We are buying a universal joint for the steering shaft of a light truck. It takes the driver's torque round the bend between the steering column and the steering gear.

1. Torque: 60 N m in daily use, either way (300 N at the rim of a wheel of 200 mm radius). It must take a single overload of 350 N m without breaking or lasting damage.
2. Bend: 20 degrees as installed, 30 degrees at most, turning full circles. At 20 degrees the output may run no more than 10 percent ahead or behind.
3. Play: no more than 0.1 degrees between the two shafts.
4. Ease: no more than 0.5 N m to swing the unloaded joint in any one direction of bend.
5. Shafts: both ends have a 19 mm serration with 36 teeth and 90 degree flanks, up to 0.05 mm under size. Each has a cross notch for an 8 mm bolt. The bolt's axis lies 11.5 mm off the shaft's axis and 9 mm from its end.
6. Fitting: hand tools only, and removable. A shaft must not pull out if its fastening works loose.
7. Room: no longer than 110 mm. Each half must turn inside a 70 mm circle about its own shaft.
8. Mass: no more than 650 g.
9. Surroundings: water, road grit and oil mist. No greasing or other service; the joint is replaced whole.
10. Volume: 50,000 joints a year.
11. Cost: a mid-priced part. Price matters, but comes after safety.

# The design

**What the bend does to the torque**

A joint with one cross carries the torque as pairs of forces on its arms. A bend of 30 degrees raises the torque on one side by 1/cos 30, or 1.155. The overload is therefore 350 x 1.155 = 404 N m, and daily use is 69 N m.

The bearings' middles lie 18.55 mm from the centre. Each arm then takes 404,000 / (2 x 18.55) = 10.9 kN once, and 1.9 kN daily.

**One cross or two**

At 20 degrees a single cross gives a speed ratio between cos 20 = 0.94 and 1.06, inside the 10 percent allowed. Two crosses in series could even this out. Their 28 mm bosses would have to sit side by side in a middle link, so the joint would grow from 95 to at least 123 mm, past the 110 mm limit. I take the single cross between two forked yokes. Both yokes are the same piece.

**Bearings that leave no play at the wheel**

Plain bushes need some 0.03 mm of running clearance. Over both pivots that is 2 x 0.03 / 18.55 rad, or 0.19 degrees, nearly twice the limit. Needle bearings can run much closer.

I choose bought drawn cups, 13 x 19 x 9 mm, greased, each with a full ring of 23 needles of 2 mm. The journals are ground to 12.995 mm, which leaves 0.005 mm of play and 0.03 degrees of lash. Crosses must be graded to their cups and to the ears' bores, because 0.016 mm of play would use up the whole 0.1 degrees. The H7 bores alone vary by 0.021 mm, and most of that reaches the race once the cup is pressed in.

A dome in each cup's floor touches the middle of the arm's end. It takes the end thrust at a small radius, where friction has little lever.

**Holding the cups at the depth they reach**

A retaining ring sits in a groove of fixed depth, so the tolerances of cross, cup and groove all turn into end play, unless rings are sorted by thickness. Staking holds the cup wherever it stops. Opposite cups are pressed in until both domes touch the cross. Then four lugs, each 24 degrees wide, are shaved from the bore wall onto each cup's rim.

The cups measure 19.045 mm in 19 H7 bores, an interference of 0.024 to 0.045 mm. On the flanks that carry torque the seat is 5.7 mm long, and the needles' middle lies about 1.5 mm inside its inner edge.

**Ears that carry 10.9 kN**

Yokes pressed from 5 mm plate would be cheap. An ear 25 mm wide would have a section modulus of 5 x 25² / 6 = 521 mm³. At a lever of 22.5 mm it would see 470 MPa, more than common pressing steel stands. The plate would also give the M8 bolt only 5 mm of thread. Thicker plate would carry the load, but would have to be folded tightly round a 19 mm shaft.

I choose a drop forging in 42CrMo4, tempered to 28 HRC. It yields at about 750 MPa and is still soft enough to stake. The parting plane holds both the shaft axis and the cup axis, so the 6 degree draft makes each ear thickest in its middle: 8.5 mm, falling to about 6 mm at the edges. The section modulus is about 660 mm³, which gives 10,900 x 22.5 / 660 = 370 MPa. In the other yoke the bend adds an axial pull, and the sum stays just under 400 MPa.

The fork's floor lies 29.5 mm from the centre. The other yoke's bosses sweep a sphere of about 29.3 mm radius, a thin gap to a forged face, but at 30 degrees of bend they reach only 26 x sin 30 + 14 x cos 30 = 25 mm towards it. The ear tips are relieved from 16 to 19.5 mm off the axis, to give the cross room to swing in.

**Gripping a serrated shaft without lash**

A solid hub with a cross bolt would be simpler. On a shaft 0.05 mm under size, though, 45 degree flanks leave 0.05 mm of sideways play at 9.5 mm radius. That is 0.3 degrees at each end. The hub must close on the shaft, so I slit it on one side and pull it together with the M8 bolt that the notch calls for.

- The serration is about 17 mm long behind its lead-in and bears on its flanks.
- The slit is 2.5 mm wide and opens the hub wall over its whole length. It ends in an 8 mm drilled hole in the ear's root.
- The bolt passes an 8.5 mm hole and then has just over 8 mm of thread in the far lug, one diameter.
- At 25 N m it pulls about 25 / (0.2 x 0.008) = 15.6 kN. That is 427 MPa on its 36.6 mm² of thread, easy for class 10.9.
- Its plain shank lies 2 mm deep in the shaft's notch, so a slack bolt still holds the shaft in.

**The cross and its seals**

The cross is forged in 16MnCr5, turned, carburised to 60 HRC and ground, because the needles run straight on it. Its weakest section is the root of the 13.6 mm seal seat: 10,900 N x 6.55 mm / 247 mm³ = 290 MPa.

A nitrile seal sits on each seat. As moulded, its thin lip reaches 0.4 mm past the face of the cup's mouth, which bends it back. A solid rubber ring squeezed as far would press harder and drag more.

**What 50,000 joints a year ask of the shapes**

- **Yokes, 100,000:** forging dies pay off. Hub end and bosses get 1 mm of stock. The bore runs through into the fork, so it can be broached. Both ears are reamed in line. An 80 mm saw cuts the slit and stays about 3 mm clear of the bore's far wall. The yokes are phosphated.
- **Crosses, 50,000:** all four arms lie in the parting plane, with draft on their ends.
- **Seals, 200,000:** compression moulded, with the parting kept off the sealing edge.
- **Bought:** cups filled with needles and grease, and M8 x 30 flange bolts with 13 mm of thread and a locking patch.

**Putting it together**

1. Push four seals onto the cross.
2. Tilt the cross into the first yoke: one arm into a bore, then swing the opposite arm into line.
3. Press in two cups from outside until their domes touch, and stake them.
4. Hook the second yoke over the free arms; press in and stake its cups.
5. Check play and swing torque, then run in both bolts.

**Check against the brief**

- **Daily torque:** to be tested. Nominal stress in the ears is only about 65 MPa, but the clamp's own stress at the slit's end comes on top.
- **Overload:** against breaking, nominal stress stays under 400 MPa; to be tested. Lasting damage: missed. I estimate that the needles reach their static rating at about 340 N m with 30 degrees of bend, so the races may be marked. Before release the bearings' middles must move out to 22 mm from the centre, which lifts that figure to 340 x 22 / 18.55 = 403 N m, widens the turning circle to about 65 mm and adds an estimated 50 g. At 30 degrees of bend the bosses then reach 29.45 x sin 30 + 14 x cos 30 = 27 mm towards the other fork's floor, still short of its 29.5 mm. What has to be worked out is the longer cross's way into its fork, where the arm's end already passes the ear tip with only a fraction of a millimetre to spare, and with it the relief of the tips and the forging's blends between the wider fork and the clamp lug. The model doesn't have this move yet. The slit also splits one ear's root. With a 4.5 mm end hole I estimate local peaks there of 660 MPa at 350 N m with the shafts straight. At 30 degrees of bend that becomes 660 x 1.155 = 760 MPa, just past yield. The 8 mm hole is gentler at its edge but leaves each half of the root 8.5 mm wide instead of 10.25 mm, so the root may still yield locally.
- **Bend:** met; the joint turns all round at up to about 55 degrees. Ratio at 20 degrees: met, 0.94 to 1.06.
- **Play:** 0.03 degrees in the bearings at the drawn 0.005 mm. Not shown across the tolerances: grades for cup, bore and cross that keep each pivot under 0.016 mm have to be worked out before release. Grip on an undersize shaft is to be tested.
- **Ease:** two seals, each pressing with an estimated 9 N at 8 mm radius, drag 0.14 N m a pivot at a friction of 1. The bearings' own friction comes on top; to be tested.
- **Shafts:** met; serration and bolt position match.
- **Fitting:** met; one hex bolt an end, and the shank in the notch holds the shaft.
- **Room:** met; 95 mm long, turning in a 59 mm circle.
- **Mass:** met, 550 g.
- **Surroundings:** sealed and greased for life; to be tested.
- **Volume:** the processes suit it.
- **Cost:** not costed.

Ending the slit in the ear's root has a price. The clamp grips hardest at the hub's mouth, and I would expect the edge of a 4.5 mm end hole to yield a little at the first tightening. I accept the uneven grip, but not a yielding edge in an ear that steers the truck. The end hole is therefore 8 mm wide, which takes about a quarter off the stress at its edge, since that falls with the square root of the radius. That isn't enough by these estimates: tightening leaves at least 750 x 0.75 = 560 MPa and the overload, with the root's halves narrower, more than 760 x 0.75 = 570 MPa, which pass yield wherever they add up. The ear's root must therefore be thickened round the hole and the combined stress worked out; the model doesn't have the thicker root yet. Before release strain gauges must then show that the edge stays below yield with the bolt tight on the thinnest shaft and 350 N m on the joint at 30 degrees of bend.

design.py (build123d, millimetres) builds the pieces and their assembly, and ends with product, the parts list, where each made piece names the folder of its shop programs. Its other words: bodies: what moves as one, the first standing still; joins: how the copies of a body hold; joints: a tree, each at 0 in the pose drawn; holds_by: the pair that keeps a setting, or hand, or load; stops: copies that meet at the end of a range; order: each copy with the way it comes from, and how far; show: about six seconds of the product at work; stands: false if it is held, hung or bolted down; mounted: what a wall, door or bench holds; set: formed after fitting; part_of: the larger machine; yearly: how many are made in a year; spec: the ratings, loads, sizes and flows of such a product; turn: leaves its place by turning.

FILE: design.py
"""Steering shaft universal joint: two forged clamp yokes, a cross and four staked needle cups."""
from math import asin, atan, cos, degrees, radians, sin, tan

from build123d import *


# Forgings
DRAFT, EDGE_R = 6, 1.5
STOCK = 1  # on faces that are machined
FLASH_H, FLASH_W = 0.25, 1  # the seam that trimming leaves along the parting

# Yoke: shaft along X, cups along Y, clamp lug on +Y, bolt head on +Z, parting at Z = 0
HUB_D, HUB_END = 31, 47.5
FORK_INSIDE, FORK_OUTSIDE = 16, 24.5  # from the shaft axis, at the parting
FORK_FLOOR, THROAT_R = 29.5, 7
SHOULDER, SHOULDER_R = 38.5, 10
EAR_W = 25
RELIEF_FROM, RELIEF_TO, TIP_INSIDE = 3, 8, 19.5  # the cross swings in past the tips, which bear no torque
BOSS_D, BOSS_FACE, BOSS_BLEND = 28, 26, 1
EAR_BORE = 19  # H7, both ears reamed in line
EDGE_BREAK, BORE_BREAK = 0.4, 0.25
LUG_END, LUG_R = 22.5, 2
LUG_FOOT, LUG_RAMP = 27, 25  # where the lug rises out of the ear, and at what angle
SPLINE_D, SPLINE_TEETH = 19, 36  # steering shaft serration 19 x 36 (3/4-36), its teeth
SPLINE_BORE, SPLINE_CLEAR = 18, 0.1  # the shaft bears on the flanks, and its tips stay clear
SPLINE_FLAT, SPLINE_LEAD = 0.15, 0.9  # 90 degree flanks
NOTCH_DEPTH = 2  # the bolt's plain shank lies so deep in the shaft's notch
BOLT_X, BOLT_SEAT, SEAT_D = 39, 13, 20
CLEAR_D, CLEAR_DEPTH = 8.5, 19  # past the serration, so that the thread starts in whole metal
SLIT_W, SAW_D, SAW_AT = 2.5, 80, (62, 31.5)
SLIT_END, SLIT_END_D = 25.75, 8  # a drilled hole rounds the slit's end in the ear
STAKES, STAKE_ARC = 4, 24  # four wide lugs a cup
STAKE_REACH, STAKE_H, STAKE_BITE = 1.4, 0.8, 0.7  # the bite is shaved from the bore's wall to make the lug

# Drawn needle cup for universal joints, section 13 x 19 to ISO 3245, bought filled: heights are from the centre of the cross
CUP_D, CUP_TOP, CUP_R = EAR_BORE + 0.045, 23.5, 0.8
RECESS_D, RECESS_DEPTH = 13, 0.3
DIMPLE_D, DIMPLE_DEPTH = 6.5, 0.6  # the back of the dome
CUP_L, CUP_FLOOR, DOME_H = 9, 1.4, 0.8  # the floor takes the needles' thrust, its dome the trunnion's
RACE_D, LIP_D, LIP_T = 17, 13.8, 0.5  # the race as it is once pressed in
NEEDLES, NEEDLE_D, NEEDLE_L, NEEDLE_R = 23, 2, 6.8, 0.4  # a full ring
CUP_MOUTH, RACE_END = CUP_TOP - CUP_L, CUP_TOP - CUP_FLOOR
RACE_MID = (CUP_MOUTH + LIP_T + RACE_END) / 2

# Cross: trunnions along X and Y
RADIAL_PLAY = 0.005  # crosses are graded to their cups
JOURNAL_D = RACE_D - 2 * NEEDLE_D - RADIAL_PLAY
TRUNNION_END = RACE_END - DOME_H  # no end play: the cups are pressed home on the trunnions, then staked
TRUNNION_CHAMFER, ROOT_R = 0.6, 0.5
SEAL_FOOT, SEAL_SEAT_D, SEAL_SEAT_END = 12, 13.6, 13.4
BODY_W, BODY_H, BODY_R, ARM_D = 19, 17, 5, 16  # as forged

# Seal, drawn as moulded: a thin lip leans outward, and the cup's mouth bends it down
SEAL_D, SEAL_BASE = 16, 1.1
SEAL_LIP_D, SEAL_LIP_ROOT, SEAL_LIP_TIP = 15.4, 0.9, 0.4
SEAL_SQUEEZE, SEAL_GRIP = 0.4, 0.3

# Steering pinch bolt M8 x 30, with a dished hex flange head to JIS B 1189
BOLT_D, BOLT_PITCH, BOLT_L = 8, 1.25, 30
BOLT_THREAD = 13  # short, so that the plain shank reaches past the middle of the shaft
BOLT_Y = SPLINE_D / 2 - NOTCH_DEPTH + BOLT_D / 2
HEAD_AF, HEAD_H, FLANGE_D, FLANGE_T = 12, 8, 17, 1.2
HEAD_TOP_D, FLANGE_APEX, POINT_D = 11.4, 5, 6.4
DISH_D, DISH_DEPTH = 8, 0.6

SLOPE = tan(radians(DRAFT))
ON_END = (Align.CENTER, Align.CENTER, Align.MIN)


def last_seams(part):
    """The edges that the last feature left, but for those in the parting plane."""
    return part.edges(Select.NEW).filter_by(lambda edge: edge.center().Z > 0.01)


def hub_section():
    """Half of the round hub and its clamp lug, which has draft on flank and end."""
    with BuildSketch() as section:
        with BuildLine():
            back = CenterArc((0, 0), HUB_D / 2, 90 - DRAFT, 90 + DRAFT)
            end = PolarLine((LUG_END, 0), HUB_D / 2, 90 + DRAFT, mode=Mode.PRIVATE)
            flank = IntersectingLine(back @ 0, -(back % 0), end)
            Polyline(flank @ 1, end @ 0, back @ 1)
        make_face()
        fillet(section.vertices().sort_by(Axis.X)[-2], LUG_R)
    return section.sketch


def forged_yoke():
    with BuildPart() as hub:
        with BuildSketch(Plane.YZ.offset(FORK_FLOOR - THROAT_R)):
            add(hub_section())
        extrude(amount=HUB_END)
        split(bisect_by=Plane(Location((LUG_FOOT, 0, EAR_W / 2), (0, -LUG_RAMP, 0))), keep=Keep.BOTTOM)
    with BuildPart() as gap:  # between the ears
        with BuildSketch() as outline:
            side = [(FORK_FLOOR, FORK_INSIDE), (-RELIEF_FROM, FORK_INSIDE), (-RELIEF_TO, TIP_INSIDE), (-BOSS_D, TIP_INSIDE)]
            Polygon(*side, *[(x, -y) for x, y in reversed(side)], align=None)
            fillet(outline.vertices(), THROAT_R)
        extrude(amount=HUB_D)
        draft(gap.faces().sort_by(Axis.Z)[1:-1], Plane.XY, -DRAFT)
    with BuildPart() as yoke:
        with BuildSketch() as fork:
            Rectangle(SHOULDER, 2 * FORK_OUTSIDE, align=(Align.MIN, Align.CENTER))
            fillet(fork.vertices().group_by(Axis.X)[-1], SHOULDER_R)
        extrude(amount=EAR_W / 2, taper=DRAFT)
        fillet(yoke.edges().group_by(Axis.Z)[-1].sort_by(Axis.X)[1:], EDGE_R)
        add(hub)
        fillet(last_seams(yoke), EDGE_R)
        Cylinder(BOSS_D / 2, 2 * BOSS_FACE + BOSS_D, 180, rotation=(90, 0, 0), align=(Align.CENTER, Align.MIN, Align.CENTER))
        fillet(last_seams(yoke), BOSS_BLEND)
        with BuildSketch():  # flash seam
            add(fork)
            Rectangle(HUB_END - STOCK, HUB_D, align=(Align.MIN, Align.CENTER))
            offset(amount=FLASH_H, kind=Kind.INTERSECTION)
        extrude(amount=FLASH_W / 2, taper=DRAFT)
        add(gap, mode=Mode.SUBTRACT)
        fillet(last_seams(yoke), EDGE_R)
        with BuildSketch():  # stock and draft on the hub's end and the bosses
            Rectangle(2 * (HUB_END + STOCK + SLOPE * HUB_D / 2), 2 * (BOSS_FACE + STOCK + SLOPE * BOSS_D / 2))
        extrude(amount=HUB_D, taper=DRAFT, mode=Mode.INTERSECT)
        mirror(about=Plane.XY)
    return yoke.part


def serration():
    """Corners of the broach; the slit is centred on a tooth of the hub."""
    tip, root = SPLINE_D / 2 + SPLINE_CLEAR, SPLINE_BORE / 2 - 0.05
    foot = SPLINE_FLAT / 2 + tip - root
    tooth = [Vector(root, -foot), Vector(tip, -SPLINE_FLAT / 2), Vector(tip, SPLINE_FLAT / 2), Vector(root, foot)]
    return [corner.rotate(Axis.Z, 360 / SPLINE_TEETH * (k + 0.5)) for k in range(SPLINE_TEETH) for corner in tooth]


def machined_yoke():
    with BuildPart() as yoke:
        add(forged_yoke())
        Box(2 * HUB_END, 2 * BOSS_FACE, 2 * HUB_D, mode=Mode.INTERSECT)
        faced = yoke.faces().filter_by(Axis.Y) + yoke.faces().sort_by(Axis.X)[-1:]
        chamfer(faced.edges(), EDGE_BREAK)
        with Locations(Plane.XZ.offset(BOSS_FACE), Plane.ZX.offset(BOSS_FACE)):
            CounterSinkHole(EAR_BORE / 2, EAR_BORE / 2 + BORE_BREAK, BOSS_FACE, counter_sink_angle=90)
        with Locations(Plane.YZ.offset(HUB_END)):
            CounterSinkHole(SPLINE_BORE / 2, SPLINE_BORE / 2 + SPLINE_LEAD, HUB_END, counter_sink_angle=90)
        with BuildSketch(Plane.YZ):
            Polygon(*serration(), align=None)
        extrude(amount=HUB_END, mode=Mode.SUBTRACT)
        with Locations((BOLT_X, BOLT_Y, BOLT_SEAT)):
            Cylinder(SEAT_D / 2, HEAD_H, align=ON_END, mode=Mode.SUBTRACT)
            Hole(CLEAR_D / 2, CLEAR_DEPTH)
            Hole(BOLT_D / 2, BOLT_L)  # M8 in the far lug
        with Locations(Location((SLIT_END, BOSS_FACE, 0), (-90, 0, 0))):
            Hole(SLIT_END_D / 2, BOSS_FACE)
        with Locations(SAW_AT):
            Cylinder(SAW_D / 2, SLIT_W, mode=Mode.SUBTRACT)
    return yoke.part


def make_yoke():
    """The yoke as staked: lugs shaved from each bore lie on the rim of its cup."""
    wall, floor = EAR_BORE / 2, CUP_TOP + STAKE_H
    with BuildPart() as lug:
        with BuildSketch(Plane.XZ):
            with Locations((wall - STAKE_REACH, CUP_TOP - CUP_R)):
                Rectangle(STAKE_REACH + STAKE_BITE, CUP_R + STAKE_H, align=Align.MIN)
            with Locations((0, CUP_TOP)):
                RectangleRounded(CUP_D, CUP_L, CUP_R, align=(Align.CENTER, Align.MAX), mode=Mode.SUBTRACT)
        revolve(axis=Axis.Z, revolution_arc=STAKE_ARC)
    with BuildPart() as notch:
        with Locations((0, 0, floor)):
            Cylinder(wall + STAKE_BITE, BOSS_FACE - floor, STAKE_ARC, align=None)
    places = [Rot(side, 0, 0) * Rot(0, 0, 360 / STAKES * k - STAKE_ARC / 2) for side in (-90, 90) for k in range(STAKES)]
    with BuildPart() as yoke:
        add(machined_yoke())
        with Locations(*places):
            add(notch, mode=Mode.SUBTRACT)
            add(lug)
    return yoke.part


def forged_cross():
    reach = TRUNNION_END + STOCK + SLOPE * ARM_D / 2
    with BuildPart() as cross:
        with BuildSketch():
            RectangleRounded(BODY_W, BODY_W, BODY_R)
        extrude(amount=BODY_H / 2, both=True, taper=DRAFT)
        fillet(cross.faces().filter_by(Axis.Z).edges(), EDGE_R)
        with PolarLocations(0, 2, angular_range=180):
            Cylinder(ARM_D / 2, 2 * reach, rotation=(0, 90, 0))
        with BuildSketch():  # draft on the ends of the arms
            Rectangle(2 * reach, 2 * reach)
        extrude(amount=BODY_H, both=True, taper=DRAFT, mode=Mode.INTERSECT)
    return cross.part


def trunnion():
    """(radius, height) from the end's chamfer down to the seal's shoulder."""
    journal, seat = JOURNAL_D / 2, SEAL_SEAT_D / 2
    return [(journal - TRUNNION_CHAMFER, TRUNNION_END), (journal, TRUNNION_END - TRUNNION_CHAMFER),
            (journal, SEAL_SEAT_END + seat - journal), (seat, SEAL_SEAT_END), (seat, SEAL_FOOT)]


def make_cross():
    with BuildPart() as chips:
        with BuildSketch() as section:
            Polygon((0, TRUNNION_END), *trunnion(), (BODY_W / 2, SEAL_FOOT), (BODY_W / 2, BOSS_FACE), (0, BOSS_FACE), align=None)
            fillet(section.vertices().sort_by_distance(trunnion()[-1])[0], ROOT_R)
        revolve(axis=Axis.Y)
    with BuildPart() as cross:
        add(forged_cross())
        with PolarLocations(0, 4):
            add(chips, mode=Mode.SUBTRACT)
    return cross.part


def make_bearing_cup():
    with BuildPart() as cup:
        with Locations((0, 0, CUP_MOUTH)):
            Cylinder(CUP_D / 2, CUP_L, align=ON_END)
            fillet(cup.edges().filter_by(GeomType.CIRCLE), CUP_R)
            Cylinder(LIP_D / 2, LIP_T, align=ON_END, mode=Mode.SUBTRACT)
        with BuildSketch(Plane.XZ):  # room for the needles, under the floor and its dome
            with BuildLine():
                dome = TangentArc((0, TRUNNION_END), (DIMPLE_D / 2, RACE_END), tangent=(1, 0))
                Polyline(dome @ 1, (RACE_D / 2, RACE_END), (RACE_D / 2, CUP_MOUTH + LIP_T), (0, CUP_MOUTH + LIP_T), dome @ 0)
            make_face()
        revolve(axis=Axis.Z, mode=Mode.SUBTRACT)
        with Locations((0, 0, CUP_TOP - RECESS_DEPTH)):
            Cone(RECESS_D / 2 - RECESS_DEPTH, RECESS_D / 2, RECESS_DEPTH, align=ON_END, mode=Mode.SUBTRACT)
        with Locations((0, 0, CUP_TOP - RECESS_DEPTH - DIMPLE_DEPTH)):
            Cone(DIMPLE_D / 2 - DIMPLE_DEPTH, DIMPLE_D / 2, DIMPLE_DEPTH, align=ON_END, mode=Mode.SUBTRACT)
    return cup.part


def seal_section():
    """(radius, height) round the seal, from the foot of its bore, which clears the root of the seat."""
    bore, rim, lip = SEAL_SEAT_D / 2 - SEAL_GRIP, SEAL_D / 2, SEAL_LIP_D / 2
    base, tip = SEAL_FOOT + SEAL_BASE, CUP_MOUTH + SEAL_SQUEEZE
    return [(bore, SEAL_FOOT + ROOT_R), (bore + ROOT_R, SEAL_FOOT), (rim, SEAL_FOOT), (rim, base), (bore + SEAL_LIP_ROOT, base),
            (lip + SEAL_LIP_TIP, tip - SEAL_LIP_TIP), (lip, tip), (bore, SEAL_SEAT_END)]


def make_seal():
    with BuildPart() as seal:
        with BuildSketch(Plane.XZ):
            Polygon(*seal_section(), align=None)
        revolve(axis=Axis.Z)
    return seal.part


def make_needle():
    """The moving part of a cup: its whole ring of needles."""
    with BuildPart() as needles:
        with Locations((0, 0, RACE_MID)), PolarLocations((RACE_D - NEEDLE_D) / 2, NEEDLES):
            Cylinder(NEEDLE_D / 2, NEEDLE_L)
        fillet(needles.edges().filter_by(GeomType.CIRCLE), NEEDLE_R)
    return needles.part


def make_clamp_bolt():
    with BuildPart() as bolt:
        with BuildSketch():
            RegularPolygon(HEAD_AF / 2, 6, major_radius=False)
        extrude(amount=HEAD_H)
        Cone(HEAD_TOP_D / 2 + HEAD_H, HEAD_TOP_D / 2, HEAD_H, align=ON_END, mode=Mode.INTERSECT)
        with BuildSketch(Plane.XZ):
            Polygon((0, -BOLT_L), (POINT_D / 2, -BOLT_L), (BOLT_D / 2, BOLT_PITCH - BOLT_L), (BOLT_D / 2, 0),
                    (FLANGE_D / 2, 0), (FLANGE_D / 2, FLANGE_T), (0, FLANGE_APEX), align=None)
        revolve(axis=Axis.Z)
        with Locations((0, 0, HEAD_H - DISH_DEPTH)):
            Cone(DISH_D / 2 - DISH_DEPTH, DISH_D / 2, DISH_DEPTH, align=ON_END, mode=Mode.SUBTRACT)
    return bolt.part


if __name__ == "__main__":
    yoke, cross, cup, seal, needle, bolt = make_yoke(), make_cross(), make_bearing_cup(), make_seal(), make_needle(), make_clamp_bolt()
    centre = Pos(0, 0, BOSS_FACE)
    left, right = centre * Rot(90, 0, 0) * Rot(0, 0, 180), centre
    in_lug = Pos(BOLT_X, BOLT_Y, BOLT_SEAT)
    arms = [centre * Rot(angle, 0, 0) for angle in (0, 180, 90, 270)]  # up, down, front, back
    assembly = Compound(children=[
        left * yoke,  # Yoke-1
        right * yoke,  # Yoke-2
        centre * Rot(0, 90, 0) * cross,  # Cross-1
        *[arm * cup for arm in arms],  # Bearing cup
        *[arm * seal for arm in arms],  # Seal
        *[arm * needle for arm in arms],  # Needle
        left * in_lug * Rot(0, 0, 20) * bolt,  # Clamp bolt-1
        right * in_lug * bolt,  # Clamp bolt-2
    ])

CENTRE = [0, 0, BOSS_FACE]
OUTWARD = {1: [0, 0, 1], 2: [0, 0, -1], 3: [0, -1, 0], 4: [0, 1, 0]}  # of each bearing
FOLD = 109  # about one pivot alone, until an ear meets the other yoke; the joint turns all round at up to 55
TILT, TILT_AT, TILT_OUT = 28, (12.5, 16), [Vector(5, 8.5), Vector(30, 19)]  # how the cross swings out of a fork
BEND = 30  # between the shafts
TORQUE = 60000  # N mm, 300 N at the rim of the steering wheel
BEARING = "drawn needle cup for universal joints 13 x 19 x 9, closed end with thrust dome, full complement, greased"


def bearing(n):
    return [f"Bearing cup-{n}", f"Needle-{n}"]


def press_in(n):
    return {"put": bearing(n), "from": OUTWARD[n], "travel": 16}


def clamp(side, n, seat, axis):
    """A pinch bolt, from seated until it is out of its hole."""
    return {"name": f"{side} clamp", "type": "screw", "on": f"{side} yoke", "moves": f"{side} bolt", "at": seat, "axis": axis, "pitch": BOLT_PITCH,
            "range": [0, 360 * BOLT_L / BOLT_PITCH], "comes_out": True, "holds_by": [f"Clamp bolt-{n}", f"Yoke-{n}"]}


def steered(angle):
    """Both pivots at this angle of the input shaft, with the shafts at BEND to each other."""
    bend, turn = radians(BEND), radians(angle)
    return {"input pivot": degrees(atan(tan(bend) * cos(turn))), "output pivot": degrees(asin(sin(bend) * sin(turn)))}


product = {
    "name": "Steering shaft universal joint",
    "yearly": 50000,
    "part_of": "steering column",
    "stands": False,
    "mounted": ["Yoke-1"],  # the column's shaft holds it and turns with it: all motion is as seen from that shaft
    "pieces": {
        "Yoke": {"folder": "yoke", "material": "alloy steel 42CrMo4", "finish": "#5f6252 phosphated steel", "set": True,
                 "threads": [{"male": False, "d": BOLT_D, "pitch": BOLT_PITCH, "from": [BOLT_X, BOLT_Y, BOLT_SEAT - CLEAR_DEPTH], "to": [BOLT_X, BOLT_Y, SLOPE * BOLT_Y - HUB_D / 2]}]},
        "Cross": {"folder": "cross", "material": "case-hardening steel 16MnCr5", "finish": "#8a8d88 phosphated steel"},
        "Bearing cup": {"bought": BEARING, "material": "case-hardened sheet steel", "finish": "#5f6252 phosphated steel", "grams": 6.4},
        "Needle": {"bought": BEARING, "material": "bearing steel 100Cr6", "finish": "steel", "grams": 3.8},
        "Seal": {"folder": "seal", "material": "rubber NBR", "finish": "black rubber"},
        "Clamp bolt": {"bought": "steering pinch bolt M8 x 30, 13 of thread, hex flange head, class 10.9, zinc plated, with locking patch", "material": "steel, class 10.9", "finish": "zinc steel", "grams": 20,
                       "threads": [{"male": True, "d": BOLT_D, "pitch": BOLT_PITCH, "from": [0, 0, BOLT_THREAD - BOLT_L], "to": [0, 0, -BOLT_L]}]},
    },
    "bodies": {
        "input yoke": ["Yoke-1", *bearing(1), *bearing(2)],
        "cross": ["Cross-1", *[f"Seal-{n}" for n in OUTWARD]],
        "output yoke": ["Yoke-2", *bearing(3), *bearing(4)],
        "input bolt": ["Clamp bolt-1"],
        "output bolt": ["Clamp bolt-2"],
    },
    "joins": [*[[f"Yoke-{(n + 1) // 2}", f"Bearing cup-{n}", how] for n in OUTWARD for how in ("press", "stake")],
              *[[f"Seal-{n}", "Cross-1", "press"] for n in OUTWARD]],  # the seals are stretched onto their seats
    "joints": [
        # the drag of both its seals holds each pivot while the joint is loose; once fitted, the shafts do
        {"name": "input pivot", "type": "hinge", "on": "input yoke", "moves": "cross", "at": CENTRE, "axis": [0, 0, 1], "range": [-FOLD, FOLD],
         "holds_by": ["Seal-1", "Bearing cup-1"]},
        {"name": "output pivot", "type": "hinge", "on": "cross", "moves": "output yoke", "at": CENTRE, "axis": [0, 1, 0], "range": [-FOLD, FOLD],
         "holds_by": ["Seal-3", "Bearing cup-3"]},
        # on a shaft, each bolt is turned about 90 degrees past seated, to 25 N m, and narrows the slit
        clamp("input", 1, [-BOLT_X, -BOLT_SEAT, BOSS_FACE - BOLT_Y], [0, -1, 0]),
        clamp("output", 2, [BOLT_X, BOLT_Y, BOSS_FACE + BOLT_SEAT], [0, 0, 1]),
    ],
    "stops": [{"joint": joint, "at": end, "between": ["Yoke-1", "Yoke-2"]} for joint in ("input pivot", "output pivot") for end in (-FOLD, FOLD)],
    "order": [
        {"put": ["Yoke-1"]},
        {"group": "spider", "steps": [{"put": ["Cross-1"]}, *[{"put": [f"Seal-{n}"], "from": way, "travel": 12} for n, way in OUTWARD.items()]]},
        {"put": ["@spider"], "turn": {"at": [-TILT_AT[0], 0, BOSS_FACE - TILT_AT[1]], "axis": [0, 1, 0], "angle": TILT}, "path": [[v.X, 0, v.Y] for v in TILT_OUT]},
        press_in(1), press_in(2),
        {"put": ["Yoke-2"], "turn": {"at": [*TILT_AT, BOSS_FACE], "axis": [0, 0, 1], "angle": TILT}, "path": [v.rotate(Axis.Z, TILT) for v in TILT_OUT]},
        press_in(3), press_in(4),
        # the bolts are screwed in
        {"put": ["Clamp bolt-1"], "from": [0, -1, 0], "travel": BOLT_L + 2},
        {"put": ["Clamp bolt-2"], "from": [0, 0, 1], "travel": BOLT_L + 2},
    ],
    "show": [{"move": steered(0), "seconds": 0.6},
             *[{"move": steered(angle), "seconds": 0.15, "steady": True} for angle in range(15, 361, 15)],
             {"move": {"input pivot": 0, "output pivot": -2 * BEND}, "seconds": 0.6},
             {"move": {"output pivot": 2 * BEND}, "seconds": 0.9},
             {"move": {"output pivot": 0}, "seconds": 0.6}],
    "spec": {"size": [2 * HUB_END, 2 * BOSS_FACE, 2 * BOSS_FACE], "grams": 550,
             "loads": [{"on": "Cross-1", "newtons": TORQUE / (2 * RACE_MID), "way": [0, side, 0], "at": [0, 0, BOSS_FACE + side * RACE_MID]}
                       for side in (-1, 1)]},
}
